Hand-over note: visit to a group of film schools

The schools teach 360 degree video from the air. They want a quadcopter with a long vertical boom and a fisheye camera at each end; the boom stays upright while the aircraft leans. They will take ten a year.

They already own these, and we must use them:
- Cameras: 35 × 54 × 20 mm, with their own cells and cards. The 220° lens is 35 mm across and stands 19 mm proud. Each weighs 130 g complete.
- Rotor drives: 14.8 V, 250 W, 250 mm propellers, 11 N of lift each. The motor base has four M3 holes on a 16 × 19 mm cross.

What they ask for:
- Ready to fly, boom upright and propellers on, it fits a van bay of 700 × 570 mm, 520 mm high.
- No more than 2.5 kg.
- Boom upright at up to 30° of lean forward or back and 25° sideways.
- In level flight, no rotor or airframe in either picture. No propeller shake in the footage.
- Six minutes of hover.
- Dry weather, gusts to 10 m/s.
- Students will push the boom about with the power off. At 50 N on a lens it must not bend or strike the batteries.
- Cameras and batteries change without tools; the schools have only hand tools and a soldering iron.
- The instructor can stop every motor by radio, and the aircraft is armed by hand.

They are happy to launch from a cradle that they build themselves.

Cost aim: 2,500 euros an aircraft for parts and outside work, without cameras.

Our side: we are a small light-alloy machine shop. There is no money for moulds, and one fitter builds each aircraft from start to finish.

**Design reasoning**

## What the brief means in numbers

The datum is the point where the boom's two axes cross: X forward, Y across, Z up.

- **Lift:** 4 × 11 N = 44 N against 2.1 kg × 9.81 = 20.6 N, a ratio of 2.1.
- **Picture:** a 220° lens sees 20° past its own horizon.
- **Gust on one camera:** 60 Pa × 0.00175 m² × 1.2 = 0.13 N; at 222 mm that is 0.028 N m.
- **Push, sideways:** 50 N at the upper lens, 225 mm up, against a stop 44 mm below the pivot gives 50 × 225 / 44 = 256 N on the stop and 306 N at the pivot. At the lower lens, 244 mm down, it puts 277 N on the stop.
- **Push, fore and aft:** the stop's lever is 55 mm, so 204 N on the stop and 254 N at the pivot; from the lower lens, 221 N on the stop.

## Getting the aircraft out of the picture

The blades reach 356 mm from the centre, 16 mm above the pivot. The upper glass must stand at least 16 + 356 × tan 20° = 146 mm up. I put its rim at 217 mm, so the blades lie 29° below its horizon. The lower rim is at 237 mm, which gives 35°. Over the lens tips the boom measures 469 mm.

Legs would have to reach below the lower lens and would show in its picture, so the cradle does their work. It must hold the arms' undersides more than 244 − 34 = 210 mm up. The schools have agreed to launch from it; whether they can also land on it has still to be asked.

## Layouts weighed

| Question | Chosen | Alternative | Why it loses |
|---|---|---|---|
| Cameras | one boom through the middle | a stabilised head above and one below | four gimbal motors, and the lenses wander against each other |
| Rotors, 462 mm diagonal | arms 35° off X | arms at 45° | 577 mm wide; the bay is 570 |
| | | smaller square, same 15 mm between discs | seen from above, blades pass 11 mm from the roll motor, not 52 |
| Gimbal drive | direct | geared servo | 0.5° of play moves the lower lens 2.1 mm |
| Pivot | motor and opposite bearing | motor alone | 254 N × 26 / 8 = 826 N on one small motor bearing |
| Arms, boom | aluminium tube | carbon tube | saves about 60 g, 3% of the mass, at several times the price |

The cost aim settles the last row.

## Two axes that cross

Roll is the outer axis. Its stack is 106 mm long over the carriers and spans from one cross block to the other; turned across, it would stand over the side plates, where the leads run.

| Axis | Needed | Given |
|---|---|---|
| Pitch | gust 0.028 + 1 mm imbalance 0.005 N m | 0.12 N m rated, 0.2 peak |
| Roll | gust 0.028 + 1 mm imbalance 0.007 N m | the same motor |
| Each rotor | 5.2 N in hover | 11 N |

Friction and cable spring come on top. The controller uses ±35° of pitch and ±30° of roll, and rubber buffers catch the boom at 36° and 30.5°.

Each motor fixes its axis lengthwise. Opposite, a hollow axle floats 1 mm each way in a 10 × 19 × 5 mm bearing. The yoke is milled aluminium: it holds the motor pilots in line with the opposite seats and carries off the pitch motor's heat.

The boom is a 19 × 10 × 1 mm tube. Under the 50 N push it sees about 110 MPa at its lowest 10 mm hole (9.7 N m), against roughly 170 MPa yield. Two dowels let it shift ±1 mm for balance. Four M3 screws clamp it at 0.4 N m: about 2.7 kN over 72 mm² of side wall, 37 MPa.

## A frame with a hole in it

The boom swings where a deck plate would have its middle. So two cross blocks are joined by two closed 15 mm square spars, which carry bending and twist, and two side plates, which carry packs and leads. Ribbed plugs join arms and spars to the blocks and the camera holders to the boom. A cross bolt holds each arm and each holder, and an M3 screw each end of a spar; epoxy would make a bent arm slow to replace. Only the ribs touch the tube, so they are 2.2 mm wide: at 1 mm they would reach 0.6 of yield with about 40 N at the motor, where the plug itself bears 75 N.

The packs hang 98 mm apart, which leaves 4.8 mm to the boom at its roll stop.

## Keeping propeller shake from the lenses

The whole gimbal, about 0.76 kg, stands on four rubber isolators. Sideways, √(16,000 / 0.76) / 2π = 23 Hz; vertically, just over 51 Hz. The rotors shake at about 100 Hz and above. Undamped, about 6% passes sideways and 35% vertically. After 1 mm the isolators meet their wells.

## Pieces, materials, processes

At ten a year a mould would never pay, so complex shapes are printed and fits are machined.

| Pieces | Material | Process | What it asks of the shape |
|---|---|---|---|
| Cross blocks, side plates, bay covers, camera holders, antenna bracket | PA12 | powder printing | 0.5 mm play, inserts for threads; plugs' ribs printed 0.3 mm over size and filed to their tubes |
| Arms, boom, spars | 6063-T6 | sawn and drilled | straight cuts and holes; spares sawn from the same tube, so that they fit the filed ribs |
| Yoke, carriers, clamp halves, motor seats | 6061-T6 | milled | inner corners with a radius |
| Axles | stainless 303 | turned from hexagon bar | collar is the bar's own hexagon |
| Magnet cups | 6061-T6 | turned | one chucking |
| Trim weight | brass C360 | turned | plain ring |
| Bearing caps | 5052-H32 | laser-cut | flat |
| Buffers; pads | EPDM; foam | laser-cut | flat, self-adhesive |
| Circuit boards | FR4 | etched and soldered | two screws each |

Bought: gimbal motors, speed controllers, flight controller, receiver, regulator, arming switch, antenna, packs, bearings, isolators, camera straps, plugs and screws. The cameras, rotor motors and propellers are the schools' own.

## Power and leads

Two 14.8 V, 1,800 mAh packs in parallel hold 53 Wh. Hover takes 4 × 250 W × (5.15 / 11)^1.5 = 320 W, so 80% of the charge lasts 8 minutes before the electronics take their share. Full thrust draws 4 × 17 = 68 A, 34 A through each 60 A pack plug.

The leads for pitch motor, pitch encoder and gyro pass through the 7.5 mm bore of the roll axle, and the gyro's goes on through the pitch axle. With such limited swing no slip ring is needed. The antenna's lead runs outside in two short bows, tied at boom, yoke and frame.

## Building and servicing it

1. Clamp the boom to the pitch motor on the bench, where the four screws can be drawn evenly to their torque.
2. Screw the roll motor to the yoke, lower the pitch drive in, then add encoders, axles, bearings and carriers.
3. Push the spars onto the blocks' plugs; the side plates' screws set the length before the spars' own are tightened.
4. Lower the gimbal in and screw the isolators from below.
5. Add arms, camera holders, cameras and packs. Balance the boom, and fit the propellers last.

A camera toes under a hook and is held by a rubber strap. Packs peel off hook-and-loop tape.

## Check against the brief

| Target | Verdict |
|---|---|
| 700 × 570 × 520 mm | met: 628 × 515 × 469 mm |
| 2.5 kg | met on the estimate of 2.1 kg; weigh the first one |
| Lean 30° / 25° | met: 35° / 30° |
| Clear picture in level flight | met for the blades: 29° and 35°, against 20°, and for the airframe beyond the camera holders, at 36° or more; to be tested for the camera straps and the holders' high cheeks, which lie close to the edge of the view; if they show, the straps must sit nearer the lens and the cheeks be made shorter |
| No propeller shake | to be tested |
| Six minutes of hover | to be tested; 8 worked |
| Dry weather | met: motors and boards are left unsealed |
| Gusts to 10 m/s | to be tested; gimbal torque is over three times the gust and imbalance |
| 50 N on a lens | to be tested; about 2 mm of the 4.8 mm gap is expected to go, and the motor bearings first need the stops named below |
| Tool-free cameras and packs | met as to tools; missed for safe fingers at the packs, as nothing locks the boom yet |
| Repairs with hand tools and a soldering iron | met: arms, spars and camera holders are screwed too, and come off with keys and a small spanner; not yet for the boom, whose clamp needs the torque driver named below |
| Radio stop, hand arming | to be tested; both act on all six motors |
| Schools' cameras and rotor drives | met: trays for 35 × 54 × 20 mm, motor seats drilled for M3 on 16 × 19 mm |
| Ten a year, no moulds, one fitter | met as to moulds: no made piece needs one; the fitter's hours have to be worked out |
| 2,500 euros | not costed, so parts and outside work must be priced before release; served by aluminium tube, printing without moulds, and one motor, axle and bearing type for both axes |

Weak spots; the first lies outside level flight, the others stay open:

- From about 14° of forward lean, a rising propeller enters the edge of the upper picture; from about 25°, a sinking one enters the lower.
- The 306 N of the sideways push runs along the pitch motor's shaft and may mark its small bearings; the roll motor's see 205 N in the same way from a push fore and aft. Stops between clamp and yoke, and between yoke and carriers, must take these loads; they aren't in the model yet.
- The frame's twisting mode is estimated near 38 Hz, with joints as stiff as bonded ones.
- Over-tightened clamp screws can crush the boom, so a torque driver set to 0.4 N m must go with each aircraft.
- Without epoxy, the ribs in arms, spars and boom can wear and let in play; the frame's stiffness has to be tested.
- The main pack rail has no fuse, so a chafed lead can start a fire. A fuse that blew in flight would drop the aircraft, so these leads wear braided sleeves, 0.3 mm thick, wherever they cross an edge; the fitter slips them on before soldering. A short can still burn the aircraft or bring it down; the schools must be asked if they will fly with that risk.
- Without power the boom swings freely between its buffers, and 50 N on the lower lens can close it on a finger with 277 N. A clip fitted by hand must lock it upright while packs are changed; its shape has to be worked out, and its strength for that same push.

The model below still lacks the boom's clip and the stops that spare the motor bearings, and it shows the leads without their sleeves. No aircraft goes to the schools without all three.

design.py (build123d, millimetres) builds the pieces and their assembly, and ends with product, the parts list, where each made piece names the folder of its shop programs. Its other words: bodies: what moves as one, the first standing still; joins: how the copies of a body hold; joints: a tree, each at 0 in the pose drawn; cables: drawn only; order: each copy with the way it comes from, and how far; show: about six seconds of the product at work; stands: false if it is held, hung or bolted down; in_place: wound, tied or threaded where it sits; yearly: how many are made in a year; spec: the ratings, loads, sizes and flows of such a product; drives: what moves each axis; tools: tool points with their payload; balances: it walks, flies, swims or balances. Part 1 of 3:

FILE: design.py
"""Quadcopter for 360 degree video: a camera boom passes through the airframe in a two-axis gimbal."""

import math

from build123d import *


PIVOT_Z = 244
POSE_PITCH, POSE_ROLL = 20.5, 10
PITCH_RANGE, ROLL_RANGE = 35, 30
PROP_ANGLES = (8, 172, 15, 165)

# Screw holes; tapped holes are drawn at the major diameter
M2_CLEAR, M25_CLEAR, M3_CLEAR = 2.4, 2.7, 3.4
SINK_D = 6.8  # for ISO 10642 M3
INSERT_DEPTH = {2: 4.5, 3: 6.5}
SLIP = 0.5  # play of printed fits
RIB_W, RIB_TIGHT = 2.2, 0.03  # in a tube, only the plug's ribs touch and carry; drawn as filed to fit, the tightness to be set to 0.3 for the printer's files

ARM_ANGLE, ARM_ROOT, MOTOR_R = 35, 85, 231
ARM_W, ARM_H, TUBE_WALL, TUBE_CORNER = 10, 20, 1, 1
ARM_Z = -24
ARM_TOP = ARM_Z + ARM_H / 2
ARM_LENGTH, ARM_BEVEL = 147.5, 55  # along the tube's axis
ARM_HOLE_D, ARM_HOLE_FIRST, ARM_HOLE_PITCH, ARM_HOLES = 6, 22.5, 11.5, 11
ARM_BOLT_X, ARM_BOLT_D, ARM_PLUG = 16, 3.2, 26  # at 0.6 of yield a plug bears 75 N along the thrust at its motor, 33 N sideways
MOTOR_X = MOTOR_R - ARM_ROOT

MOTOR_D, MOTOR_H, MOTOR_BASE, BELL_SEAM = 35, 23, 3.5, 12
MOTOR_HOLES = [(-8, 0), (8, 0), (0, -9.5), (0, 9.5)]
SEAT_D, SEAT_T, SEAT_GROOVE, TUBE_PLAY = 31, 3, 1, 0.4
SEAT_BORE, SEAT_VENT_D, SEAT_VENT_R = 9, 4.5, 12
MOTOR_Z = ARM_TOP - SEAT_GROOVE + SEAT_T
SLOTS, POLES = 12, 14
PROP_D, PROP_PITCH, HUB_D, HUB_H, PROP_STUD = 250, 114, 21, 10, 8
BLADE = [(7, 10, 3.8), (18, 15, 3.2), (30, 23, 2.6), (45, 27, 2.2), (65, 26, 1.9), (85, 22, 1.6), (105, 17, 1.3), (118, 11, 1), (PROP_D / 2, 5, 0.7)]  # radius, chord, thickness
AIRFOIL = [(-0.55, -0.3), (-0.2, 0.3), (0.15, 0.6), (0.38, 0.35), (0.45, -0.1), (0.38, -0.4), (0.15, -0.4), (-0.2, -0.35), (-0.55, -0.45)]  # of chord and thickness
ESC_X, ESC_L, ESC_W, ESC_H = 49, 52, 17, 7.5
ESC_BULGES = [(-14, 8), (16, 6)]  # place and length
ESC_PAD = (44, 8, 1)

# Cross blocks
BLOCK_IN, BLOCK_OUT, BLOCK_TOP, BLOCK_BOTTOM, SKIRT_Z = 54, 80, -13, -34, -39
BLOCK_WALL, ROOF_T, BAY_Y, BAY_CORNER = 2.5, 3, 36, 4
BAY_X, BAY_W = (BLOCK_IN + BLOCK_OUT) / 2, BLOCK_OUT - BLOCK_IN - 2 * BLOCK_WALL
MOTOR_WAY, MOTOR_WAY_AT, ROOF_WAY, ROOF_WAY_Y = (10, 7), (-20, -19.5), (19, 10), 22.5  # cable windows that pass a plug
COVER_T, COVER_SLOTS, COVER_SLOT_PITCH = 2, 5, 9
SHELF_X, SHELF_Y, CONTROLLER_X = 94, 19, 75
CONTROLLER, CONTROLLER_H, PAD, PAD_T, PAD_CORNER = 36, 7, 30, 3, 2
RECEIVER, RECEIVER_Z = (5.4, 16, 11), -26
RECEIVER_X = BLOCK_OUT + RECEIVER[0] / 2 + SLIP / 2

# Side plates: a floor, a honeycomb wall and forked ends
SIDE_X, SIDE_IN, SIDE_OUT, SIDE_WALL, TAB_T = 59, 39, 60, 2.5, 3
SIDE_TOP, FLOOR_Z = BLOCK_TOP + TAB_T, BLOCK_BOTTOM + TAB_T
TAB_X, TAB_Y = (BLOCK_IN, 65), (SIDE_IN, 53)
TAB_SCREWS = [(59.5, 48, SIDE_TOP, 1), (59.5, 44.5, BLOCK_BOTTOM, -1)]  # x, y, z, way of the head
HEX_AF, HEX_PITCH, HEX_COLUMNS, HEX_Z, HEX_BAND = 6.4, 8.6, 7, -22, 16
HEX_STEP = HEX_PITCH * math.cos(math.radians(30))
SWITCH, SWITCH_X, BUTTON_D = (14, 5, 10), -15, 7
REGULATOR = (27, 6, 17.5)
TIE_W, TIE_T, TIE_HEAD, TIE_X = 2.5, 1, (4.5, 4, 3), 51.5

# Spars: 15 x 15 tube, screwed between the blocks; they carry the frame's bending and twist
SPAR, SPAR_Y, SPAR_L, SPAR_PLUG = 15, 48, 107, 20
SPAR_Z = FLOOR_Z + (SPAR + SLIP) / 2
SPAR_SCREW_X, SPAR_INSERT_Z = 41, SPAR_Z + SPAR / 2 - TUBE_WALL - SLIP / 2  # from above, into the plug

PACK_L, PACK_W, PACK_H, PACK_R, PACK_X, PACK_Y = 124, 24, 30, 5, -3, 61
TAPE, TAPE_X, LIP_T = (103, PACK_W - 2 * PACK_R, 3.5), 1, 2
FENCE_X, FENCE_Y, FENCE_Z = (27, 37), PACK_Y - (PACK_W + SLIP) / 2, -46
PACK_Z = BLOCK_BOTTOM - TAPE[2] - PACK_H / 2
PATCH, PATCHES = 13, [(-41, 3), (21, -1), (52, -3)]
PLUG_W, PLUG_H, PLUG_L, PLUG_PINS = 16, 8.2, 24, 7.2  # XT60
PLUG_AT = {-1: (-89, -32, -62), 1: (-86, 32, -53)}
BALANCE_AT = {-1: (-109, -58, -57), 1: (-42, PACK_Y + 14.8, -46)}  # JST XH, five ways
JST_AT, JST_L = (-64, -63.5, -11), 22  # JST RCY
ARM_PLUG_SIZE, ARM_PINS = (10.2, 5.2, 20), 5  # XT30
ARM_PLUG_AT = {1: (0, 51.5, -12.5), -1: (-71.2, 39.5, -9.8)}  # of the front and of the rear arms

# Gimbal motors
GIMBAL_D, GIMBAL_H = 52, 18
GIMBAL_TOOTH, GIMBAL_COIL, GIMBAL_MAGNETS = 4, 1.4, (22.3, 23.6)  # width of a tooth, depth of its winding, radii of the N35 magnets
BASE_HOLES, BELL_HOLES = 20, 17  # four M3 on each circle
BASE_PILOT, BELL_PILOT, PILOT_PLAY, SHAFT_END, SHAFT_BORE = 12, 8, 0.02, 1.5, 3
MAGNET_D, MAGNET_H = 6, 2.5
CUP_D, CUP_FLOOR, CUP_DEPTH, CUP_STEM, CUP_PLAY = 7.5, 0.6, 2, 4, 0.05  # holds the magnet within 0.1 of the axis

YOKE_H, YOKE_T, YOKE_CORNER, YOKE_FILLET = 23, 4, 2, 4.5
YOKE_FRONT, YOKE_REAR, YOKE_NEAR, YOKE_FAR, YOKE_NOSE = 32, -43, -28, 24.5, 15
BEARING_BORE, BEARING_D, BEARING_W, BEARING_LIP, LIP_D, RING_D = 10, 19, 5, 1, 17, 12.9  # bearing 6800
BEARING_WALL, LEAD_IN = BEARING_LIP + BEARING_W, 0.4
YOKE_OUTLINE = [(YOKE_FRONT, YOKE_NEAR - YOKE_T), (-YOKE_FRONT, YOKE_NEAR - YOKE_T), (YOKE_REAR, -YOKE_NOSE), (YOKE_REAR, YOKE_NOSE),
                (-YOKE_FRONT, YOKE_FAR + BEARING_WALL), (YOKE_FRONT, YOKE_FAR + BEARING_WALL)]
YOKE_OPENING = [(YOKE_FRONT - YOKE_T, YOKE_NEAR), (YOKE_FRONT - YOKE_T, YOKE_FAR), (-YOKE_FRONT, YOKE_FAR), (YOKE_REAR + BEARING_WALL, YOKE_NOSE + 2.5),
                (YOKE_REAR + BEARING_WALL, -YOKE_NOSE - 3), (1.5 - YOKE_FRONT, YOKE_NEAR)]
ENCODER_BOSS, ENCODER_BOSS_D = 3, 5
KEY_WAY_D, GYRO_WAY, GYRO_WAY_D, YOKE_TIE_Y = 4, 22, 7, -12.5

# Each motor fixes its axis lengthwise; opposite, the axle floats 1 each way in its bearing. The bore passes a JST SH plug
AXLE_BORE, AXLE_PLAY, AXLE_FLOAT, AXLE_KEY, AXLE_COLLAR, AXLE_EDGE = 7.5, 0.01, 1, 12, 3, 0.3
AXLE_PITCH, AXLE_THREAD, RELIEF_D, RELIEF_W = 0.5, 3.5, 9.3, 1
PILOT_D, PILOT_DEPTH, AXLE_PILOT = 10.5, 2, 1.5
AXLE_D, AXLE_SHANK, AXLE_JOURNAL = BEARING_BORE - AXLE_PLAY, AXLE_PILOT + RELIEF_W + AXLE_THREAD, BEARING_W + 2 * AXLE_FLOAT
ROLL_BASE = YOKE_FRONT + GIMBAL_H
ROLL_BEARING, PITCH_BEARING = AXLE_COLLAR + AXLE_FLOAT - YOKE_REAR, YOKE_FAR + BEARING_LIP  # inner faces, from the centre
CAP_T, CAP_L, CAP_W, CAP_SCREWS = 1, 32, 23, 26

# The roll axis lies in two carriers, each on two rubber isolators. The gimbal swings on them at 23 Hz sideways and 51 Hz up and down,
# under the rotors' 100 to 150, and they take up the frame's flexing. After 1 of travel they meet their wells
ISOLATOR_D, ISOLATOR_H, ISOLATOR_PLATE, ISOLATOR_STUD, ISOLATOR_THREAD = 8, 8, 0.8, 6, 3.8
ISOLATOR_X, ISOLATOR_Y, TRAVEL = 49, 31, 1
WELL_WALL, WELL_FLOOR, WELL_BORE = 3.5, 3, 6.5
CARRIER_Y, CARRIER_Z, CARRIER_CROWN, CARRIER_CORNER = 35, BLOCK_TOP + TRAVEL, 14, 1.5
CARRIER_OUTLINE = [(-CARRIER_Y, CARRIER_Z), (-CARRIER_Y, -3), (-CARRIER_CROWN, -CARRIER_Z), (CARRIER_CROWN, -CARRIER_Z), (CARRIER_Y, -3), (CARRIER_Y, CARRIER_Z)]
CARRIER_HOLE_D, CARRIER_HOLE_Y, CARRIER_HOLE_Z = 8, 21.5, -4.5
FOOT_X, FOOT_Y, FOOT_TAP = 45, 27.5, 7.5
WELL_Z = CARRIER_Z - ISOLATOR_H

# Just beyond its range the boom strikes rubber buffers on four ledges of the frame
ROLL_STOP, ROLL_REACH, ROLL_BUFFER = 30.5, 44, (84, 6, 2)  # angle, distance from the pivot, size of the strip
PITCH_STOP, PITCH_REACH, PITCH_ARC, PITCH_BUFFER = 36, 39, 34, 4  # angle; radius and half angle about the roll axis; square section

# Boom clamp
CLAMP_W, CLAMP_H, CLAMP_CORNER, CLAMP_GAP = 33, 36, 3, 2
CLAMP_BACK, CAP_BACK = -YOKE_NEAR - GIMBAL_H, 9
PINCH = (26.4, 28)  # four M3, drawn crosswise to 0.4 N m and no more: the boom's 1 mm walls take their whole pull
DOWEL_D, DOWEL_L, DOWEL_FIT, DOWELS, BOOM_TRIM = 3, 18, 0.02, (-14, 14), 1  # tight in the base, sliding in the cap; the boom shifts on them for balance
CLAMP_HUB, HUB_TAP, CROSS_D, CROSS_Y = 16, 8, 6.5, 12.5
HUB_SHOULDER = PITCH_BEARING - AXLE_FLOAT - AXLE_COLLAR
GYRO_TAB, GYRO_TOP, GYRO_Y, TAB_FILLET = 18, 30, 20, 3.5

BOOM_W, BOOM_T, BOOM_TOP, BOOM_BOTTOM = 19, 10, 182, -201.5
BOOM_HOLE_D, BOOM_HOLE_TOP, BOOM_HOLE_PITCH, BOOM_HOLES = 10, 162, 13.2, 11
BOOM_HOLES_Z = [BOOM_HOLE_TOP - k * BOOM_HOLE_PITCH for k in range(BOOM_HOLES)]
BOOM_BOLTS = (178, -185)
PITCH_FACE = PITCH_REACH * math.tan(math.radians(PITCH_STOP)) + BOOM_W / 2 / math.cos(math.radians(PITCH_STOP))
BOOM_TIE_Z = BOOM_HOLES_Z[7]
BRACKET_SCREWS, ACCESS_D = BOOM_HOLES_Z[1:3], 4.5
WEIGHT_D, WEIGHT_L = 7.5, 8

# Cameras and antenna
CAMERA_W, CAMERA_L, CAMERA_H, CAMERA_FACE = 35, 54, 20, 2.5
CAMERA_Y, UPPER_X, LOWER_X, LENS_AT = 10, 1.5, -8, (5.5, -13)
PORTS = [(-8, 7, 13, 3), (1, 6, 14, 2.4), (-8, 11, 9, 1.2)]  # USB, HDMI and card slot: x, width, z, height
CELL, CELL_Z = (28, 26, 9.5), 6.5  # slides out of the far end, over the holder's wall
LENS_D, LENS_RIM, LENS_H, GLASS_D = 35, 12, 19, 30
HOLDER_T, HOLDER_WALL, HOLDER_PLUG = 3.5, 2.2, 20
CHEEKS = {-1: (16, 8, 2.5), 1: (-10, 18.5, 18.5)}  # on each side: where it starts, its height, the height of its peg
HOLDER_W, HOLDER_L = (size + SLIP + 2 * HOLDER_WALL for size in (CAMERA_W, CAMERA_L))
HOOK_L, HOOK_REACH, HOOK_T, HEEL_H = 4, 3, 2, 2.5
STRAP_Y, STRAP_W, STRAP_T, PEG_D = 26, 7, 1.5, 3
WEIGHT_SEAT = HOLDER_PLUG + 8
ANTENNA_D, ANTENNA_X, ANTENNA_PAD, ANTENNA_PAD_T = 46, -39, 20, 1
ANTENNA_SEAM, BOOT_D, BOOT_L = 4.6, 3.4, 2
BRACKET_TOP, BRACKET_FOOT, BRACKET_T, BRACKET_SHELF = 153, 130, 8, 3
CLIP_AT, CLIP_WAY = (-21.5, -6.2, 138), (1, 0, -2)
SLEEVE_D, SLEEVE_Z = 6, (76, 106)

# Boards
BOARD_T = 1.6
BAY_BOARD, BAY_SCREWS, BAY_BOARD_Z = (70, 19), 63, -31
ENCODER_BOARD, ENCODER_SCREWS = (32, 14), 26
GYRO_BOARD, GYRO_SCREWS, WASHER_T = (18, 20), [(-5.5, 6.5), (5.5, 6.5)], 0.3
PACK_PADS = {"+": (2.8, 4.5), "-": (8.5, -4.5)}  # on the power board, each mirrored for the other side
FRONT_PADS = {"+": (22, 6.3), "-": (22, 2.3)}
REAR_PADS = {"+": (22, -6.7), "-": (22, -1.7)}
PACK_HOLE, ARM_LEAD_HOLE = 2.4, 1.6  # for 14 and 18 AWG
BRANCH_PADS = {"gimbal": (-14, 4.5), "regulator": (14, 4.5), "sense": (16, -4.5)}
GIMBAL_SOCKETS = {"power": (22.5, -4.5), "pitch motor": (14.5, -4.5), "pitch encoder": (5.5, -4.5), "gyro": (-4, -4.5), "link": (-13, -4.5), "roll motor": (-21.5, -4.5),
                  "roll encoder": (0, 4.5), "antenna": (-12, 5)}
SOCKET_H = 4.3  # JST SH, upright

LOW = (Align.CENTER, Align.CENTER, Align.MIN)
CUT = Mode.SUBTRACT
SIDES = (-1, 1)
X, Y, Z = Vector(1, 0, 0), Vector(0, 1, 0), Vector(0, 0, 1)


def facing(at, way, across=None):
    """A place at a point, with its Z along the way."""
    return Location(Plane(origin=at, z_dir=way, x_dir=across))


def rod(at, way, d, length, mode=Mode.ADD):
    with Locations(facing(at, way)):
        Cylinder(d / 2, length, align=LOW, mode=mode)


def cone(at, way, d0, d1, length, mode=Mode.ADD):
    with Locations(facing(at, way)):
        Cone(d0 / 2, d1 / 2, length, align=LOW, mode=mode)


def slab(xs, ys, zs, mode=Mode.ADD):
    with Locations([tuple(sum(span) / 2 for span in (xs, ys, zs))]):
        Box(*(abs(b - a) for a, b in (xs, ys, zs)), mode=mode)


def sunk_hole(at, way, depth):
    """Clearance for a countersunk M3 screw, from the face that takes its head."""
    rod(at, way, M3_CLEAR, depth, CUT)
    cone(at, way, SINK_D, M3_CLEAR, (SINK_D - M3_CLEAR) / 2, CUT)


def insert_hole(at, way, size):
    rod(at, way, size + 1, INSERT_DEPTH[size], CUT)


def square(circle):
    """Four points at 45 degrees on a bolt circle."""
    a = circle / 2 * math.sqrt(0.5)
    return [(a, a), (-a, a), (-a, -a), (a, -a)]


def turned(*points):
    """A half section of (radius, z) points, to revolve about Z."""
    with BuildSketch(Plane.XZ) as half:
        Polygon(*points, align=None)
    return half.sketch


def tube_section(plane, w, h):
    with BuildSketch(plane) as section:
        RectangleRounded(w, h, TUBE_CORNER)
        Rectangle(w - 2 * TUBE_WALL, h - 2 * TUBE_WALL, mode=CUT)
    return section.sketch


def tube_plug(plane, w, h, length):
    """A spigot for a tube of w x h, with a lead-in and two centring ribs on each side."""
    w, h = w - 2 * TUBE_WALL, h - 2 * TUBE_WALL
    with BuildPart() as plug:
        with BuildSketch(plane):
            RectangleRounded(w - SLIP, h - SLIP, 0.8)
        extrude(amount=length)
        chamfer(plug.faces().sort_by(Axis(plane.origin, plane.z_dir))[-1].edges(), 0.7)
        with BuildSketch(plane):
            with GridLocations(w - 3, 1, 2, 1):
                Rectangle(RIB_W, h + RIB_TIGHT)
            with GridLocations(1, h - 3, 1, 2):
                Rectangle(w + RIB_TIGHT, RIB_W)
        extrude(amount=length - 1.5)
    return plug.part


def on_arm(x, y=0, z=0, side=1):
    """A point of the front arm on that side, from the arm's own coordinates."""
    return (Rot(0, 0, side * ARM_ANGLE) * Pos(ARM_ROOT + x, y, ARM_Z + z)).position


# ---------------------------------------------------------------- airframe

def make_arm():
    slant = ARM_H * math.tan(math.radians(ARM_BEVEL))
    with BuildPart() as arm:
        extrude(tube_section(Plane.YZ, ARM_W, ARM_H), amount=ARM_LENGTH + slant)
        # The slanted tip opens the way to the motor's screws
        with BuildSketch(Plane.XZ):
            Polygon((ARM_LENGTH - slant, -ARM_H), (ARM_LENGTH + slant, -ARM_H), (ARM_LENGTH + slant, ARM_H), align=None)
        extrude(amount=ARM_W, both=True, mode=CUT)
        with BuildSketch(Plane.XZ):
            with Locations([(ARM_HOLE_FIRST + k * ARM_HOLE_PITCH, 0) for k in range(ARM_HOLES)]):
                Circle(ARM_HOLE_D / 2)
        extrude(amount=ARM_W, both=True, mode=CUT)
        with BuildSketch():
            with Locations((ARM_BOLT_X, 0), *[(MOTOR_X + x, y) for x, y in MOTOR_HOLES[:2]]):
                Circle(ARM_BOLT_D / 2)
        extrude(amount=ARM_H, both=True, mode=CUT)
    return arm.part


def make_motor_seat():
    with BuildPart() as seat:
        with BuildSketch():
            Circle(SEAT_D / 2)
            Circle(SEAT_BORE / 2, mode=CUT)
            with Locations(MOTOR_HOLES):
                Circle(ARM_BOLT_D / 2, mode=CUT)
            with Locations(square(2 * SEAT_VENT_R)):
                Circle(SEAT_VENT_D / 2, mode=CUT)
        extrude(amount=SEAT_T)
        # The groove straddles the arm
        Box(SEAT_D + 2, ARM_W + TUBE_PLAY, SEAT_GROOVE, align=LOW, mode=CUT)
    return seat.part


def make_spar():
    with BuildPart() as spar:
        extrude(tube_section(Plane.YZ, SPAR, SPAR), amount=SPAR_L / 2, both=True)
        for s in SIDES:
            rod((s * SPAR_SCREW_X, 0, 0), Z, M3_CLEAR, SPAR, CUT)
    return spar.part


def pitch_ledge():
    """A beam across the bay, with a rebate for the buffer that follows the boom through its roll"""
    back, floor, top = PITCH_FACE + PITCH_BUFFER, PITCH_REACH - PITCH_BUFFER, FLOOR_Z + SLIP
    with BuildPart() as ledge:
        with BuildSketch(Plane.XZ):
            Polygon((back, top), (back, FLOOR_Z - 2), (back + 6, SKIRT_Z), (BLOCK_IN, SKIRT_Z), (BLOCK_IN, top), align=None)
        extrude(amount=SIDE_IN - SLIP, both=True)
        with BuildSketch(Plane.XZ.rotated((-PITCH_ARC, 0, 0))):
            Polygon((PITCH_FACE + 1.5, 3 - floor), (PITCH_FACE + 1.5, -floor), (back, -floor), (back, -PITCH_REACH), (BLOCK_IN, -PITCH_REACH), (BLOCK_IN, 3 - floor), align=None)
        revolve(axis=Axis.X, revolution_arc=2 * PITCH_ARC)
    return ledge.part


def roll_ledge():
    """A shelf whose edge lies parallel to the boom at its stop, and two fences that a pack is laid against"""
    length, w, t = ROLL_BUFFER
    upper, lower = [tuple(Vector(BOOM_T / 2 + t, s * (w + 1) / 2 - ROLL_REACH).rotate(Axis.Z, ROLL_STOP))[:2] for s in (1, -1)]
    with BuildPart() as ledge:
        with BuildSketch(Plane.YZ):
            Polygon(upper, lower, (FENCE_Y, lower[1]), (FENCE_Y + 3, BLOCK_BOTTOM), (FENCE_Y + 3, FLOOR_Z), (upper[0] + 1, FLOOR_Z), align=None)
        extrude(amount=length / 2 + 1.5, both=True)
        for s in SIDES:
            with BuildSketch(Plane.YZ.offset(s * FENCE_X[0])):
                Polygon((FENCE_Y - 6, lower[1]), (FENCE_Y - 3, FENCE_Z), (FENCE_Y - 1, FENCE_Z), (FENCE_Y, FENCE_Z + 2), (FENCE_Y, lower[1]), align=None)
            extrude(amount=FENCE_X[1] - FENCE_X[0], dir=s * X)
    return ledge.part


def isolator_well(side):
    """A column on the block's inner wall; the isolator stands in it, and is screwed from below"""
    y, r = side * ISOLATOR_Y, ISOLATOR_D / 2 + TRAVEL
    slab((ISOLATOR_X - r - WELL_WALL, BLOCK_IN), (y - side * r, side * (SPAR_Y - SPAR / 2 - SLIP)), (FLOOR_Z + SLIP, BLOCK_TOP))
    rod((ISOLATOR_X, y, WELL_Z), Z, 2 * r, ISOLATOR_H, CUT)
    slab((ISOLATOR_X - r, ISOLATOR_X + r), (y - side * r, y), (WELL_Z, BLOCK_TOP), CUT)
    rod((ISOLATOR_X, y, WELL_Z), -Z, M3_CLEAR, WELL_FLOOR, CUT)
    rod((ISOLATOR_X, y, WELL_Z - WELL_FLOOR), -Z, WELL_BORE, -SKIRT_Z, CUT)


def cross_block():
    """What both blocks share: plugs for two arms and two spars, seats for the side plates' forks, two wells, and a bay for a board."""
    corner = on_arm(0, ARM_W / 2 + 0.5)
    nose_y = corner.Y - (BLOCK_OUT - corner.X) / math.tan(math.radians(ARM_ANGLE))
    half = [(BLOCK_OUT, nose_y), (corner.X, corner.Y), (BLOCK_IN, corner.Y)]
    with BuildPart() as block:
        with BuildSketch(Plane.XY.offset(SKIRT_Z)):
            Polygon(*half, *[(x, -y) for x, y in half[::-1]], align=None)
        extrude(amount=BLOCK_TOP - SKIRT_Z)
        for s in SIDES:
            beside = (s * (BAY_Y + BLOCK_WALL), s * SIDE_OUT)
            slab((BLOCK_IN, BLOCK_OUT), beside, (SKIRT_Z, BLOCK_BOTTOM), CUT)
            slab((BLOCK_IN, TAB_X[1] + SLIP), beside, (BLOCK_BOTTOM, FLOOR_Z), CUT)
            slab((BLOCK_IN, SIDE_X - SLIP), (s * SPAR_Y, s * (SPAR_Y + SPAR / 2)), (FLOOR_Z, BLOCK_TOP))
            add(tube_plug(Plane((BLOCK_IN, s * SPAR_Y, SPAR_Z), x_dir=Y, z_dir=-X), SPAR, SPAR, SPAR_PLUG))
            insert_hole((SPAR_SCREW_X, s * SPAR_Y, SPAR_INSERT_Z), -Z, 3)
            along = on_arm(1, side=s) - on_arm(0, side=s)
            add(tube_plug(Plane(on_arm(0, side=s), x_dir=Z.cross(along), z_dir=along), ARM_W, ARM_H, ARM_PLUG))
            rod(on_arm(ARM_BOLT_X, 0, ARM_H / 2, s), -Z, ARM_BOLT_D + SLIP, ARM_H, CUT)
            for x, y, z, way in TAB_SCREWS:
                insert_hole((x, s * y, z - way * TAB_T), -way * Z, 3)
        # Bay
        with BuildSketch(Plane.XY.offset(SKIRT_Z)):
            with Locations((BAY_X, 0)):
                RectangleRounded(BAY_W, 2 * BAY_Y, BAY_CORNER)
        extrude(amount=BLOCK_TOP - ROOF_T - SKIRT_Z, mode=CUT)
        with BuildSketch(Plane.XY.offset(BAY_BOARD_Z + BOARD_T)):
            with Locations([(BAY_X, s * (BAY_SCREWS / 2 + 1)) for s in SIDES]):
                RectangleRounded(7.4, 9.4, 3)
        extrude(amount=BLOCK_TOP - BAY_BOARD_Z - BOARD_T - 1)
        for s in SIDES:
            insert_hole((BAY_X, s * BAY_SCREWS / 2, BAY_BOARD_Z + BOARD_T), Z, 3)
        add(pitch_ledge())
        for s in SIDES:
            isolator_well(s)
    return block.part


def make_front_block():
    with BuildPart() as block:
        add(cross_block())
        # Window for the roll motor's lead
        with BuildSketch(Plane.YZ.offset(BLOCK_IN)):
            with Locations(MOTOR_WAY_AT):
                RectangleRounded(*MOTOR_WAY, 2)
        extrude(amount=BLOCK_WALL, mode=CUT)
        # The gimbal board's sockets are reached from above
        with BuildSketch(Plane.XY.offset(BLOCK_TOP)):
            with Locations((BAY_X + 0.5, 0)):
                RectangleRounded(BAY_W - 2, 54, 3)
        extrude(amount=-ROOF_T, mode=CUT)
        # Pocket for the receiver
        w, l, h = RECEIVER
        slab((BLOCK_OUT, BLOCK_OUT + w + 2), (-l / 2 - 1.8, l / 2 + 1.8), (RECEIVER_Z - 1.5, RECEIVER_Z + h - 4))
        slab((BLOCK_OUT, BLOCK_OUT + w + SLIP), (-(l + SLIP) / 2, (l + SLIP) / 2), (RECEIVER_Z, BLOCK_TOP), CUT)
        slab((BLOCK_OUT + w, BLOCK_OUT + w + 2), (3, 7), (RECEIVER_Z, BLOCK_TOP), CUT)
    return block.part


def make_rear_block():
    with BuildPart() as block:
        add(cross_block())
        # Shelf for the flight controller
        with BuildSketch(Plane.XY.offset(BLOCK_TOP)):
            with Locations((SHELF_X, 0)):
                RectangleRounded(20, 2 * SHELF_Y, 3, align=(Align.MAX, Align.CENTER))
        extrude(amount=-ROOF_T)
        for s in SIDES:
            with BuildSketch(Plane.XZ.offset(s * (SHELF_Y - 2))):
                Polygon((BLOCK_OUT, BLOCK_TOP - ROOF_T), (BLOCK_OUT, -27), (SHELF_X - 3, BLOCK_TOP - ROOF_T), align=None)
            extrude(amount=1, both=True)
        # Windows for the power board's leads: the packs' to the rear, all others upward
        with BuildSketch(Plane.YZ.offset(BLOCK_OUT)):
            with Locations((0, -23)):
                RectangleRounded(27, 13, 2)
        extrude(amount=-BLOCK_WALL, mode=CUT)
        with BuildSketch(Plane.XY.offset(BLOCK_TOP)):
            with Locations([(BAY_X, s * ROOF_WAY_Y) for s in SIDES]):
                RectangleRounded(*ROOF_WAY, 2)
        extrude(amount=-ROOF_T, mode=CUT)
    return block.part


def make_side_plate():
    inner = SIDE_OUT - SIDE_WALL
    cells = [(k * HEX_STEP, HEX_Z + (row + (k + 1) % 2 / 2) * HEX_PITCH) for k in range(-HEX_COLUMNS, HEX_COLUMNS + 1) for row in (-1, 0, 1)]
    with BuildPart() as plate:
        with BuildSketch(Plane.XZ.offset(-SIDE_OUT)):
            with Locations((0, (SIDE_TOP + BLOCK_BOTTOM) / 2)):
                Rectangle(2 * SIDE_X, SIDE_TOP - BLOCK_BOTTOM)
            with BuildSketch(mode=CUT):
                with Locations(cells):
                    RegularPolygon(HEX_AF / 2, 6, major_radius=False)
                with Locations((0, HEX_Z)):
                    Rectangle(2 * SIDE_X, HEX_BAND, mode=Mode.INTERSECT)
        extrude(amount=SIDE_WALL)
        slab((-BLOCK_IN, BLOCK_IN), (SIDE_IN, inner), (BLOCK_BOTTOM, FLOOR_Z))
        add(roll_ledge())
        # A lip backs the pack's tape over its whole width
        slab((-BLOCK_IN, BLOCK_IN), (SIDE_OUT, PACK_Y + TAPE[1] / 2), (BLOCK_BOTTOM, BLOCK_BOTTOM + LIP_T))
        # Forks that take the blocks' corners
        for s in SIDES:
            for x, y, z, way in TAB_SCREWS:
                slab((s * TAB_X[0], s * TAB_X[1]), TAB_Y, (z - way * TAB_T, z))
                slab((s * TAB_X[0], s * SIDE_X), (TAB_Y[1], inner), (z - way * TAB_T, z))
                sunk_hole((s * x, y, z), -way * Z, TAB_T)
                with Locations(Pos(s * sum(TAB_X) / 2, TAB_Y[0], z - way * TAB_T) * Rot(45, 0, 0)):
                    Box(TAB_X[1] - TAB_X[0], 1, 1, mode=CUT)  # lead-in
    return plate.part


def make_bay_cover():
    with BuildPart() as cover:
        with BuildSketch():
            RectangleRounded(2 * (BAY_Y - SLIP), BAY_W - 2 * SLIP, BAY_CORNER - SLIP)
            with GridLocations(COVER_SLOT_PITCH, 1, COVER_SLOTS, 1):
                SlotOverall(8, 3, rotation=90, mode=CUT)
        extrude(amount=COVER_T)
        # Posts that hold the board
        for s in SIDES:
            rod((s * BAY_SCREWS / 2, 0, COVER_T), Z, 7, BAY_BOARD_Z - SKIRT_Z - COVER_T)
            sunk_hole((s * BAY_SCREWS / 2, 0, 0), Z, BAY_BOARD_Z - SKIRT_Z)
    return cover.part


def make_controller_pad():
    with BuildPart() as pad:
        with BuildSketch():
            RectangleRounded(PAD, PAD, PAD_CORNER)
        extrude(amount=PAD_T)
    return pad.part


def make_arm_pad():
    with BuildPart() as pad:
        with BuildSketch():
            RectangleRounded(*ESC_PAD[:2], PAD_CORNER)
        extrude(amount=ESC_PAD[2])
    return pad.part


# ---------------------------------------------------------------- gimbal

def motor_mount(at, way, across):
    """Reamed pilot, screw holes and encoder bosses for a gimbal motor's base; way points into the wall."""
    at, up = Vector(at), way.cross(across)
    back = at + way * YOKE_T
    for s in SIDES:
        aside = across * (s * ENCODER_SCREWS / 2)
        rod(back + aside, way, ENCODER_BOSS_D, ENCODER_BOSS)
        rod(at + aside, way, 2, YOKE_T + ENCODER_BOSS, CUT)
    rod(at, way, BASE_PILOT, YOKE_T, CUT)
    for u, v in square(BASE_HOLES):
        sunk_hole(back + across * u + up * v, -way, YOKE_T)


def bearing_seat(at, way, across):
    """Seat for a 6800 bearing, from the shoulder outward, and the threads of its cap."""
    at = Vector(at)
    mouth = at + way * BEARING_W
    rod(at, way, BEARING_D, BEARING_W, CUT)
    cone(mouth, -way, BEARING_D + 2 * LEAD_IN, BEARING_D, LEAD_IN, CUT)
    rod(at, -way, LIP_D, BEARING_LIP, CUT)
    for s in SIDES:
        rod(mouth + across * (s * CAP_SCREWS / 2), -way, 2, BEARING_WALL, CUT)


def carrier_plate(start, end):
    """The carriers' outline between two values of x, with a thread for each isolator's stud."""
    with BuildPart() as plate:
        with BuildSketch(Plane.YZ.offset(start)) as outline:
            Polygon(*CARRIER_OUTLINE[::-1], align=None)
            fillet(outline.vertices(), CARRIER_CORNER)
            with Locations([(s * CARRIER_HOLE_Y, CARRIER_HOLE_Z) for s in SIDES]):
                Circle(CARRIER_HOLE_D / 2, mode=CUT)
        extrude(amount=end - start)
        for s in SIDES:
            rod((ISOLATOR_X, s * ISOLATOR_Y, CARRIER_Z), Z, 3, FOOT_TAP, CUT)
            rod((ISOLATOR_X, s * ISOLATOR_Y, CARRIER_Z), Z, 2.5, FOOT_TAP + 1, CUT)
    return plate.part


def make_motor_carrier():
    """A plate behind the roll motor, with a foot on each side of the bell."""
    with BuildPart() as carrier:
        add(carrier_plate(FOOT_X, ROLL_BASE + YOKE_T))
        slab((FOOT_X, ROLL_BASE), (-FOOT_Y, FOOT_Y), (CARRIER_Z, -CARRIER_Z), CUT)
        motor_mount((ROLL_BASE, 0, 0), X, Y)
    return carrier.part


def make_bearing_carrier():
    with BuildPart() as carrier:
        add(carrier_plate(ROLL_BEARING - BEARING_LIP, ROLL_BEARING + BEARING_W))
        bearing_seat((ROLL_BEARING, 0, 0), X, Y)
    return carrier.part


def make_yoke():
    front = YOKE_FRONT - YOKE_T
    with BuildPart() as yoke:
        with BuildSketch() as ring:
            Polygon(*YOKE_OUTLINE[::-1], align=None)
            fillet(ring.vertices(), YOKE_CORNER)
            with BuildSketch(mode=CUT) as opening:
                Polygon(*YOKE_OPENING, align=None)
                fillet(opening.vertices(), YOKE_FILLET)
        extrude(amount=YOKE_H / 2, both=True)
        # Near bar: pitch motor. Far bar: bearing, and two holes, the rear one for the gyro's lead
        motor_mount((0, YOKE_NEAR, 0), -Y, X)
        bearing_seat((0, PITCH_BEARING, 0), Y, X)
        for s in SIDES:
            rod((s * GYRO_WAY, YOKE_FAR - 1, 0), Y, GYRO_WAY_D, BEARING_WALL + 1, CUT)
        # Front bar: the roll motor's bell; its screws are reached through the rear bar
        rod((front, 0, 0), X, BELL_PILOT, YOKE_T, CUT)
        for y, z in square(BELL_HOLES):
            rod((front, y, z), X, M3_CLEAR, YOKE_T, CUT)
            rod((YOKE_REAR, y, z), X, KEY_WAY_D, BEARING_WALL, CUT)
        # Rear bar: pilot and thread of the roll axle
        rod((YOKE_REAR, 0, 0), X, PILOT_D, PILOT_DEPTH, CUT)
        rod((YOKE_REAR, 0, 0), X, BEARING_BORE, BEARING_WALL, CUT)
    return yoke.part


def make_clamp_base():
    """Its back lies on the pitch motor's bell; Z points to the boom, Y runs along it."""
    top = CLAMP_BACK - CLAMP_GAP / 2
    floor = CLAMP_BACK - BOOM_T / 2
    with BuildPart() as base:
        with BuildSketch():
            RectangleRounded(CLAMP_W, CLAMP_H, CLAMP_CORNER)
            Circle(BELL_PILOT / 2, mode=CUT)
            with Locations([(0, y) for y in DOWELS]):
                Circle((DOWEL_D - DOWEL_FIT) / 2, mode=CUT)
            with GridLocations(*PINCH, 2, 2):
                Circle(1.5, mode=CUT)
        extrude(amount=top)
        with Locations((0, 0, floor)):
            Box(BOOM_W + TUBE_PLAY, CLAMP_H, top, align=LOW, mode=CUT)
        for x, y in square(BELL_HOLES):
            sunk_hole((x, y, floor), -Z, floor)
    return base.part


def make_clamp_cap():
    """Z runs from the boom's centre plane to the bearing, Y along the boom."""
    with BuildPart() as cap:
        with BuildSketch(Plane.XY.offset(CLAMP_GAP / 2)) as outline:
            RectangleRounded(CLAMP_W, CLAMP_H, CLAMP_CORNER)
            with Locations((0, GYRO_TOP)):
                RectangleRounded(GYRO_TAB, GYRO_TOP, CLAMP_CORNER, align=(Align.CENTER, Align.MAX))
            fillet([v for v in outline.vertices() if abs(abs(v.X) - GYRO_TAB / 2) < 0.01 and abs(v.Y - CLAMP_H / 2) < 0.01], TAB_FILLET)
            with GridLocations(*PINCH, 2, 2):
                Circle(M3_CLEAR / 2, mode=CUT)
            with Locations([(0, y) for y in DOWELS]):
                Circle((DOWEL_D + DOWEL_FIT) / 2, mode=CUT)
            with Locations([(-y, GYRO_Y + x) for x, y in GYRO_SCREWS]):
                Circle(1, mode=CUT)
        extrude(amount=CAP_BACK - CLAMP_GAP / 2)
        Box(BOOM_W + TUBE_PLAY, 4 * GYRO_TOP, BOOM_T / 2, align=LOW, mode=CUT)
        # Hub for the axle; the gyro's lead leaves by the cross hole
        rod((0, 0, CAP_BACK), Z, CLAMP_HUB, HUB_SHOULDER - CAP_BACK)
        rod((0, 0, HUB_SHOULDER), -Z, PILOT_D, PILOT_DEPTH, CUT)
        rod((0, 0, HUB_SHOULDER), -Z, BEARING_BORE, HUB_TAP, CUT)
        rod((0, 0, HUB_SHOULDER), -Z, BEARING_BORE - AXLE_PITCH, HUB_SHOULDER - CROSS_Y, CUT)
        rod((-CLAMP_HUB, 0, CROSS_Y), X, CROSS_D, 2 * CLAMP_HUB, CUT)
    return cap.part


def make_axle():
    """A hollow stub: M10 x 0.5 thread, relief, pilot, a hexagon collar that seats at z = 0 with 3 N m, and the journal."""
    r, pilot, relief, edge = AXLE_D / 2, (PILOT_D - AXLE_PLAY) / 2, RELIEF_D / 2, AXLE_EDGE
    tip, run_out, top = -AXLE_SHANK, AXLE_THREAD - AXLE_SHANK, AXLE_COLLAR + AXLE_JOURNAL
    with BuildPart() as axle:
        with BuildSketch():
            RegularPolygon(AXLE_KEY / 2, 6, major_radius=False)
        extrude(amount=AXLE_COLLAR)
        revolve(turned((0, tip), (r - edge, tip), (r, tip + edge), (r, run_out), (relief, run_out), (relief, -AXLE_PILOT), (pilot - edge, -AXLE_PILOT), (pilot, edge - AXLE_PILOT),
                       (pilot, 0), (r, 0), (r, top - edge), (r - edge, top), (0, top)))
        # The bore's mouths are eased, since the leads twist in them
        rod((0, 0, tip), Z, AXLE_BORE, top - tip, CUT)
        for z, way in ((tip, Z), (top, -Z)):
            cone((0, 0, z), way, AXLE_BORE + 2 * edge, AXLE_BORE, edge, CUT)
    return axle.part


def make_magnet_cup():
    """Its stem is bonded in the motor's hollow shaft, and its back rests on the shaft's end at z = 0."""
    stem, seat, r, top = (SHAFT_BORE - CUP_PLAY) / 2, (MAGNET_D + CUP_PLAY) / 2, CUP_D / 2, CUP_FLOOR + CUP_DEPTH
    with BuildPart() as cup:
        revolve(turned((0, -CUP_STEM), (stem - AXLE_EDGE, -CUP_STEM), (stem, AXLE_EDGE - CUP_STEM), (stem, 0), (r, 0), (r, top), (seat, top), (seat, CUP_FLOOR), (0, CUP_FLOOR)))
    return cup.part


def make_bearing_cap():
    with BuildPart() as cap:
        with BuildSketch():
            SlotOverall(CAP_L, CAP_W)
            Circle(LIP_D / 2, mode=CUT)
            with GridLocations(CAP_SCREWS, 1, 2, 1):
                Circle(M2_CLEAR / 2, mode=CUT)
        extrude(amount=CAP_T)
    return cap.part


def ring(outer, bore, length):
    with BuildPart() as part:
        with BuildSketch():
            Circle(outer / 2)
            Circle(bore / 2, mode=CUT)
        extrude(amount=length)
    return part.part


def make_roll_buffer():
    with BuildPart() as strip:
        with BuildSketch():
            RectangleRounded(*ROLL_BUFFER[:2], PAD_CORNER)
        extrude(amount=ROLL_BUFFER[2])
    return strip.part


def make_pitch_buffer():
    with BuildPart() as arc:
        with BuildSketch(Plane.XZ.rotated((0, 0, -PITCH_ARC))):
            with Locations((PITCH_REACH, 0)):
                Rectangle(PITCH_BUFFER, PITCH_BUFFER, align=(Align.MAX, Align.MIN))
        revolve(revolution_arc=2 * PITCH_ARC)
    return arc.part


# ---------------------------------------------------------------- boom

def make_boom():
    with BuildPart() as boom:
        extrude(tube_section(Plane.XY.offset(BOOM_BOTTOM), BOOM_W, BOOM_T), amount=BOOM_TOP - BOOM_BOTTOM)
        with BuildSketch(Plane.XZ):
            with Locations([(0, z) for z in BOOM_HOLES_Z]):
                Circle(BOOM_HOLE_D / 2)
            with Locations([(0, z) for z in BOOM_BOLTS]):
                Circle(M25_CLEAR / 2)
            with Locations([(0, z) for z in DOWELS]):
                Circle(DOWEL_D / 2 + BOOM_TRIM)
        extrude(amount=BOOM_T, both=True, mode=CUT)
        # The bracket's screws go in through the opposite wall
        for z in BRACKET_SCREWS:
            rod((0, 0, z), -X, M2_CLEAR, BOOM_W, CUT)
            rod((0, 0, z), X, ACCESS_D, BOOM_W, CUT)
    return boom.part


def holder(centre, bolt, lip, plug, nose):
    """A camera tray on a plug; Z points away from the boom's end. lip is the outline of the near wall, nose the tray's width there."""
    near, far, left, right = CAMERA_Y - HOLDER_L / 2, CAMERA_Y + HOLDER_L / 2, centre - HOLDER_W / 2, centre + HOLDER_W / 2
    toe, hook = CAMERA_Y - CAMERA_L / 2, HOLDER_T + CAMERA_H + SLIP / 2
    with BuildPart() as tray:
        with BuildSketch():
            Polygon((nose[0], near), (nose[1], near), (right, CHEEKS[1][0]), (right, far), (left, far), (left, CAMERA_Y), align=None)
        extrude(amount=HOLDER_T)
        add(tube_plug(Plane(origin=(0, 0, 0), x_dir=X, z_dir=-Z), BOOM_W, BOOM_T, plug))
        rod((0, -BOOM_T / 2, -bolt), Y, M25_CLEAR + SLIP, BOOM_T, CUT)
        with BuildSketch(Plane.XZ.offset(-near)):
            Polygon(*[(x, HOLDER_T + z) for x, z in lip], align=None)
        extrude(amount=-HOLDER_WALL)
        # The camera's lens end goes under a hook on the high cheek; its far end drops behind a heel, under the strap
        slab((centre - 10, centre + 10), (far - HOLDER_WALL, far), (HOLDER_T, HOLDER_T + HEEL_H))
        with BuildSketch(Plane.YZ.offset(right)):
            Polygon((CHEEKS[1][0], HOLDER_T), (CHEEKS[1][0], HOLDER_T + CHEEKS[1][1]), (toe + HOOK_L, hook + HOOK_T), (toe, hook + HOOK_T), (toe, hook - HOOK_REACH), align=None)
        extrude(amount=HOLDER_WALL, dir=-X)
        slab((centre + CAMERA_W / 2 - HOOK_REACH, right), (toe, toe + HOOK_L), (hook, hook + HOOK_T))
        for s, (start, height, peg) in CHEEKS.items():
            side = centre + s * HOLDER_W / 2
            slab((side - s * HOLDER_WALL, side), (start, far - 2), (HOLDER_T, HOLDER_T + height))
            rod((side, STRAP_Y, peg), s * X, PEG_D, STRAP_T + SLIP)
            cone((side + s * (STRAP_T + SLIP), STRAP_Y, peg), s * X, PEG_D + 1.6, PEG_D, 2)
    return tray.part


def make_upper_holder():
    return holder(UPPER_X, BOOM_TOP - BOOM_BOLTS[0], [(-5, 0), (11, 0), (8, 7), (-1, 7)], HOLDER_PLUG, (-5.5, 11.5))


def make_lower_holder():
    nose = (LOWER_X - HOLDER_W / 2, LOWER_X + HOLDER_W / 2)
    with BuildPart() as tray:
        add(holder(LOWER_X, BOOM_BOLTS[1] - BOOM_BOTTOM, [(-12, 0), (nose[1], 0), (nose[1], 6.5), (-12, 6.5)], WEIGHT_SEAT, nose))
        # The plug carries the trim weight
        insert_hole((0, 0, -WEIGHT_SEAT), Z, 3)
    return tray.part


def make_trim_weight():
    r, bore = WEIGHT_D / 2, ARM_BOLT_D / 2
    with BuildPart() as weight:
        revolve(turned((bore, 0), (r, 0), (r, WEIGHT_L - 0.5), (r - 0.5, WEIGHT_L), (bore, WEIGHT_L)))
    return weight.part


def make_antenna_bracket():
    edge, under = -BOOM_W / 2, BRACKET_TOP - BRACKET_SHELF
    clip, way = Vector(CLIP_AT), Vector(CLIP_WAY).normalized()
    with BuildPart() as bracket:
        with BuildSketch(Plane.XZ):
            Polygon((edge, BRACKET_FOOT), (edge, BRACKET_TOP), (-28, BRACKET_TOP), (-28, under), (-23, 138), (-16, 131), align=None)
        extrude(amount=BRACKET_T / 2, both=True)
        with BuildSketch(Plane.XY.offset(under)):
            with Locations((ANTENNA_X + 3, 0)):
                RectangleRounded(ANTENNA_PAD + 6, ANTENNA_PAD + 2, 3)
        extrude(amount=BRACKET_SHELF)
        # Clip for the antenna's lead
        rod(clip - way * 1.5, way, 5.2, 3)
        rod(clip - way * 1.5, way, 2.4, 3, CUT)
        with Locations(facing(clip - Y * 2, way, Y)):
            Box(3, 1.2, 4, mode=CUT)
        for z in BRACKET_SCREWS:
            insert_hole((edge, 0, z), -X, 2)
    return bracket.part


def make_antenna_pad():
    with BuildPart() as pad:
        with BuildSketch():
            Circle(ANTENNA_PAD / 2)
        extrude(amount=ANTENNA_PAD_T)
    return pad.part


# ---------------------------------------------------------------- boards

def bare_board(size, corner, holes, d):
    with BuildPart() as board:
        with BuildSketch():
            RectangleRounded(*size, corner)
            with Locations(holes):
                Circle(d / 2, mode=CUT)
        extrude(amount=BOARD_T)
    return board.part


def make_power_board():
    with BuildPart() as board:
        add(bare_board(BAY_BOARD, 3, [(s * BAY_SCREWS / 2, 0) for s in SIDES], 3.2))
        for pads, d in ((PACK_PADS, PACK_HOLE), (FRONT_PADS, ARM_LEAD_HOLE), (REAR_PADS, ARM_LEAD_HOLE)):
            with Locations([(s * x, y) for x, y in pads.values() for s in SIDES]):
                Hole(d / 2)
    return board.part


def make_gimbal_board():
    return bare_board(BAY_BOARD, 3, [(s * BAY_SCREWS / 2, 0) for s in SIDES], 3.2)


def make_encoder_board():
    return bare_board(ENCODER_BOARD, 2, [(s * ENCODER_SCREWS / 2, 0) for s in SIDES], 2.2)


def make_gyro_board():
    return bare_board(GYRO_BOARD, 2, GYRO_SCREWS, 2.2)


# ---------------------------------------------------------------- bought motors

def teeth(hub, tip, width, z0, z1):
    with BuildPart() as core:
        with BuildSketch(Plane.XY.offset(z0)):
            Circle(tip)
            Circle(tip - 1.1, mode=CUT)
            with PolarLocations(tip, SLOTS, start_angle=180 / SLOTS):
                Rectangle(4, tip / 9, mode=CUT)
            with PolarLocations((hub + tip - 1) / 2, SLOTS):
                Rectangle(tip - hub, width)
            Circle(hub)
        extrude(amount=z1 - z0)
    return core.part


def coils(r0, r1, tooth, width, z0, z1):
    over = (width - tooth) / 2
    with BuildPart() as coil:
        with BuildSketch(Plane.YZ.offset(r0)):
            with Locations((0, (z0 + z1) / 2)):
                RectangleRounded(width, z1 - z0 + 2 * over, over + 0.3)
                Rectangle(tooth, z1 - z0, mode=CUT)
        extrude(amount=r1 - r0)
    with BuildPart() as winding:
        with PolarLocations(0, SLOTS):
            add(coil.part)
        with BuildSketch(Plane.XY.offset(z1 + 0.2)):
            Circle(r0 + 0.8)
            Circle(r0 - 0.2, mode=CUT)
        extrude(amount=over / 2)
    return winding.part


def magnet_ring(r0, r1, z0, z1):
    with BuildPart() as magnets:
        with BuildSketch(Plane.XY.offset(z0)):
            Circle(r1)
            Circle(r0, mode=CUT)
        extrude(amount=z1 - z0)
        with BuildSketch(Plane.XY.offset(z0)):
            with PolarLocations(r1, POLES):
                Rectangle(6, r1 / 11)
        extrude(amount=z1 - z0 - 1, mode=CUT)
    return magnets.part


def make_rotor_stator():
    r = MOTOR_D / 2
    with BuildPart() as stator:
        add(teeth(7.4, 14, 2, 6, 14))
        revolve(turned((0, 0), (SEAT_D / 2, 0), (r - 0.3, MOTOR_BASE - 0.5), (r - 0.3, MOTOR_BASE), (6, MOTOR_BASE), (6, 15), (0, 15)))
        revolve(turned((0, 0), (4, 0), (4, 1.2), (4.5, 1.2), (4.5, 5.2), (3.5, 5.2), (3.5, 11), (4.5, 11), (4.5, 15), (0, 15)), mode=CUT)
        with BuildSketch():
            with Locations(MOTOR_HOLES):
                Circle(1.5)
            with PolarLocations(SEAT_VENT_R, 4, start_angle=45):
                SlotOverall(9, 4.5, rotation=90)
        extrude(amount=MOTOR_BASE, mode=CUT)
        slab((-r - 2, -r + 3), (-3.2, 3.2), (0.6, 3.2))
    return stator.part


def make_rotor_winding():
    return coils(8, 12.6, 2, 4, 6, 14)


def make_rotor_bell():
    r = MOTOR_D / 2
    with BuildPart() as bell:
        with BuildSketch(Plane.XZ) as half:
            Polygon((0, 0.3), (3, 0.3), (3, 1), (1.96, 1), (1.96, 15.2), (3, 15.2), (3, 17.5), (12.5, 17), (16.2, 14.3), (16.2, 4.3), (r - 0.6, 4.3), (r, 5.5), (r, 18.2),
                    (9, 21), (9, MOTOR_H), (3, MOTOR_H), (3, MOTOR_H + PROP_STUD), (0, MOTOR_H + PROP_STUD), align=None)
            fillet([v for v in half.vertices() if v.X > r - 0.01 and v.Y > 18], 7)
            with Locations((r, BELL_SEAM)):  # where the cap meets the magnets' ring
                Rectangle(0.6, 0.6, rotation=45, mode=CUT)
        revolve()
        with BuildSketch(Plane.XY.offset(16)):
            with PolarLocations(11.3, 6):
                SlotOverall(7, 3, rotation=90)
        extrude(amount=6, mode=CUT)
    return bell.part

def make_rotor_magnets():
    return magnet_ring(14.4, 16.2, 5.5, 14.2)


def make_propeller_ccw():
    """A threaded hub and two blades, counter-clockwise seen from above."""
    with BuildPart() as blade:
        for r, chord, thick in BLADE:
            twist = min(math.degrees(math.atan2(PROP_PITCH, 2 * math.pi * r)), 12 + r / 2)
            with BuildSketch(Plane.YZ.offset(r)):
                with BuildLine():
                    foil = [Vector(u * chord, v * thick).rotate(Axis.Z, twist) + Vector(0, HUB_H / 2) for u, v in AIRFOIL]
                    add(Edge.make_spline(foil, parameters=list(range(len(foil)))))
                    Line(foil[-1], foil[0])
                make_face()
        loft()
    with BuildPart() as prop:
        with BuildSketch(Plane.YZ) as half:
            Polygon((3, 0), (HUB_D / 2 - 1.5, 0), (HUB_D / 2 - 1, 0.8), (HUB_D / 2, HUB_H - 3), (HUB_D / 2, HUB_H), (0, HUB_H), (0, PROP_STUD + 0.8), (3, PROP_STUD + 0.8), align=None)
            fillet([v for v in half.vertices() if v.X > HUB_D / 2 - 0.01 and v.Y > HUB_H - 0.01], 1.5)
        revolve()
        with PolarLocations(0, 2):
            add(blade.part)
    return prop.part


def make_propeller_cw():
    return mirror(make_propeller_ccw(), about=Plane.XZ)


def make_gimbal_stator():
    pilot = (BASE_PILOT - PILOT_PLAY) / 2
    with BuildPart() as stator:
        add(teeth(13.5, 22, GIMBAL_TOOTH, 5, 12))
        revolve(turned((0, -1), (pilot - 0.3, -1), (pilot, -0.7), (pilot, 0), (13.5, 0), (13.5, 5), (0, 5)))
        revolve(turned((0, -1), (4.5, -1), (4.5, 0), (5.5, 0), (5.5, 4), (4.5, 4), (4.5, 8), (5.5, 8), (5.5, 12), (0, 12)), mode=CUT)
        for x, y in square(BASE_HOLES):
            rod((x, y, 0), Z, 3, 5, CUT)
    return stator.part


def make_gimbal_winding():
    return coils(14, 20.4, GIMBAL_TOOTH, GIMBAL_TOOTH + 2 * GIMBAL_COIL, 5, 12)


def make_gimbal_bell():
    r, pilot, bore = GIMBAL_D / 2, (BELL_PILOT - PILOT_PLAY) / 2, SHAFT_BORE / 2
    with BuildPart() as bell:
        revolve(turned((bore, -SHAFT_END), (2.46, -SHAFT_END), (2.46, -0.9), (3.4, -0.9), (3.4, -0.2), (2.46, -0.2), (2.46, 12.2), (3.4, 12.2), (3.4, 13.2), (12, 13.2), (13, 15.5),
                       (23, 15.5), (GIMBAL_MAGNETS[1], 13.5), (GIMBAL_MAGNETS[1], 2), (r, 2), (r, 15), (r - 3, GIMBAL_H - 0.8), (12, GIMBAL_H - 0.8), (12, GIMBAL_H),
                       (pilot, GIMBAL_H), (pilot, GIMBAL_H + 0.7), (pilot - 0.3, GIMBAL_H + 1), (bore, GIMBAL_H + 1)))
        with BuildSketch(Plane.XY.offset(GIMBAL_H)):
            with Locations(square(BELL_HOLES)):
                Circle(1.5)
            with PolarLocations(17.5, 9):
                Circle(3.2)
        extrude(amount=-5, mode=CUT)
    return bell.part


def make_gimbal_magnets():
    return magnet_ring(*GIMBAL_MAGNETS, 2, 13)


# ---------------------------------------------------------------- other bought units

def rounded_box(size, r):
    with BuildPart() as box:
        Box(*size, align=LOW)
        fillet(box.edges(), r)
    return box.part


def make_speed_controller():
    with BuildPart() as esc:
        with BuildSketch(Plane.XZ):
            a = ESC_L / 2
            Polygon((-a, 0), (a, 0), (a, 5.5), (a - 6, ESC_H), (3 - a, ESC_H), (-a, 6.5), align=None)
        extrude(amount=ESC_W / 2, both=True)
        fillet([e for e in esc.edges() if abs(abs(e.center().Y) - ESC_W / 2) < 0.01 and abs(e.center().X) < a - 0.01], 2.4)
        # The sleeve bulges over the capacitor and over the joints of the motor's leads
        for x, length in ESC_BULGES:
            with Locations((x, 0, 0.6)):
                add(rounded_box((length, ESC_W + 1.2, ESC_H + 0.3), 2.6))
    return esc.part


def make_pack():
    with BuildPart() as pack:
        Box(PACK_L, PACK_W, PACK_H)
        fillet(pack.edges().filter_by(Axis.X), PACK_R)
        ends = pack.faces().sort_by(Axis.X)
        fillet(ends[0].edges(), 4)
        fillet(pack.faces().sort_by(Axis.X)[-1].edges(), 2)
    return pack.part


def make_pack_tape():
    with BuildPart() as tape:
        Box(*TAPE, align=LOW)
    return tape.part


def make_loop_patch():
    with BuildPart() as patch:
        with BuildSketch():
            RectangleRounded(PATCH, PATCH, 1)
        extrude(amount=0.8)
    return patch.part


def xt_plug(w, h, length):
    """A mated pair of keyed plugs, pins along Y, with grip ribs and the joint between the two."""
    with BuildPart() as plug:
        with BuildSketch(Plane.XZ) as section:
            Rectangle(w, h)
            chamfer(section.vertices().group_by(Axis.X)[0], 0.3 * h)
        extrude(amount=length / 2, both=True)
        with Locations([(0, end * (length / 2 - y), s * h / 2) for end in SIDES for y in (3, 5) for s in SIDES]):
            Box(w / 2 + 1, 0.8, 0.8, mode=CUT)
        with Locations([(0, -length / 6, s * h / 2) for s in SIDES]):
            Box(w, 0.4, 0.8, mode=CUT)
    return plug.part


def make_pack_plug():
    return xt_plug(PLUG_W, PLUG_H, PLUG_L)


def make_arm_plug():
    return xt_plug(*ARM_PLUG_SIZE)


def make_isolator_rubber():
    with BuildPart() as rubber:
        rod((0, 0, ISOLATOR_PLATE), Z, ISOLATOR_D, ISOLATOR_H - 2 * ISOLATOR_PLATE)
        add(make_isolator_foot(), mode=CUT)
        rod((0, 0, 0), Z, 3, ISOLATOR_THREAD, CUT)
    return rubber.part


def make_isolator_foot():
    with BuildPart() as foot:
        rod((0, 0, 0), Z, ISOLATOR_D, ISOLATOR_PLATE)
        rod((0, 0, 0), Z, 4.6, ISOLATOR_THREAD + 0.4)
        rod((0, 0, 0), Z, 3, ISOLATOR_THREAD, CUT)
    return foot.part


def make_isolator_stud():
    with BuildPart() as stud:
        rod((0, 0, ISOLATOR_H), -Z, ISOLATOR_D, ISOLATOR_PLATE)
        rod((0, 0, ISOLATOR_H), Z, 3, ISOLATOR_STUD)
        chamfer(stud.faces().sort_by(Axis.Z)[-1].edges(), 0.35)
    return stud.part


def cable_tie(plane, corners, head, way):
    """A band drawn tight round these corners, counter-clockwise, with its head standing out at a point of the band."""
    with BuildPart() as tie:
        with BuildSketch(plane):
            Polygon(*corners, align=None)
            offset(amount=TIE_T)
            Polygon(*corners, align=None, mode=CUT)
        extrude(amount=TIE_W / 2, both=True)
        with Locations(plane.location * facing(head, way, Z)):
            Box(*TIE_HEAD, align=LOW)
            Box(TIE_W, TIE_T, TIE_HEAD[2] + 1.5, align=LOW)
    return tie.part


def make_loom_tie():
    """Round the side plate's top rail and the leads that lie along it."""
    rail = HEX_Z + HEX_BAND / 2
    corners = [(SIDE_OUT - SIDE_WALL, rail), (SIDE_OUT, rail), (SIDE_OUT, SIDE_TOP + 2), (57.5, -4.4), (54, -4.4), (52.6, -6.6), (52.6, -9.6)]
    return cable_tie(Plane.YZ, corners, (55.7, -4.4), Y)


def make_yoke_tie():
    """Round the yoke's rear bar and the antenna's lead on top of it."""
    back, face, h = YOKE_REAR, YOKE_REAR + BEARING_WALL, YOKE_H / 2
    return cable_tie(Plane.XZ, [(back, -h), (face, -h), (face, h), (face - 2.2, h + 1.8), (back + 2.2, h + 1.8), (back, h)], (face, 6), X)


def make_boom_tie():
    """Through a hole of the boom, round its edge and the antenna's lead."""
    edge, hole, t = -BOOM_W / 2, -math.sqrt(BOOM_HOLE_D ** 2 - TIE_W ** 2) / 2 + 0.01, BOOM_T / 2
    return cable_tie(Plane.XY, [(hole, -t), (hole, t), (edge, t), (edge - 1.8, 0.8), (edge - 1.8, -0.8), (edge, -t)], (edge + 2.3, t), Y)
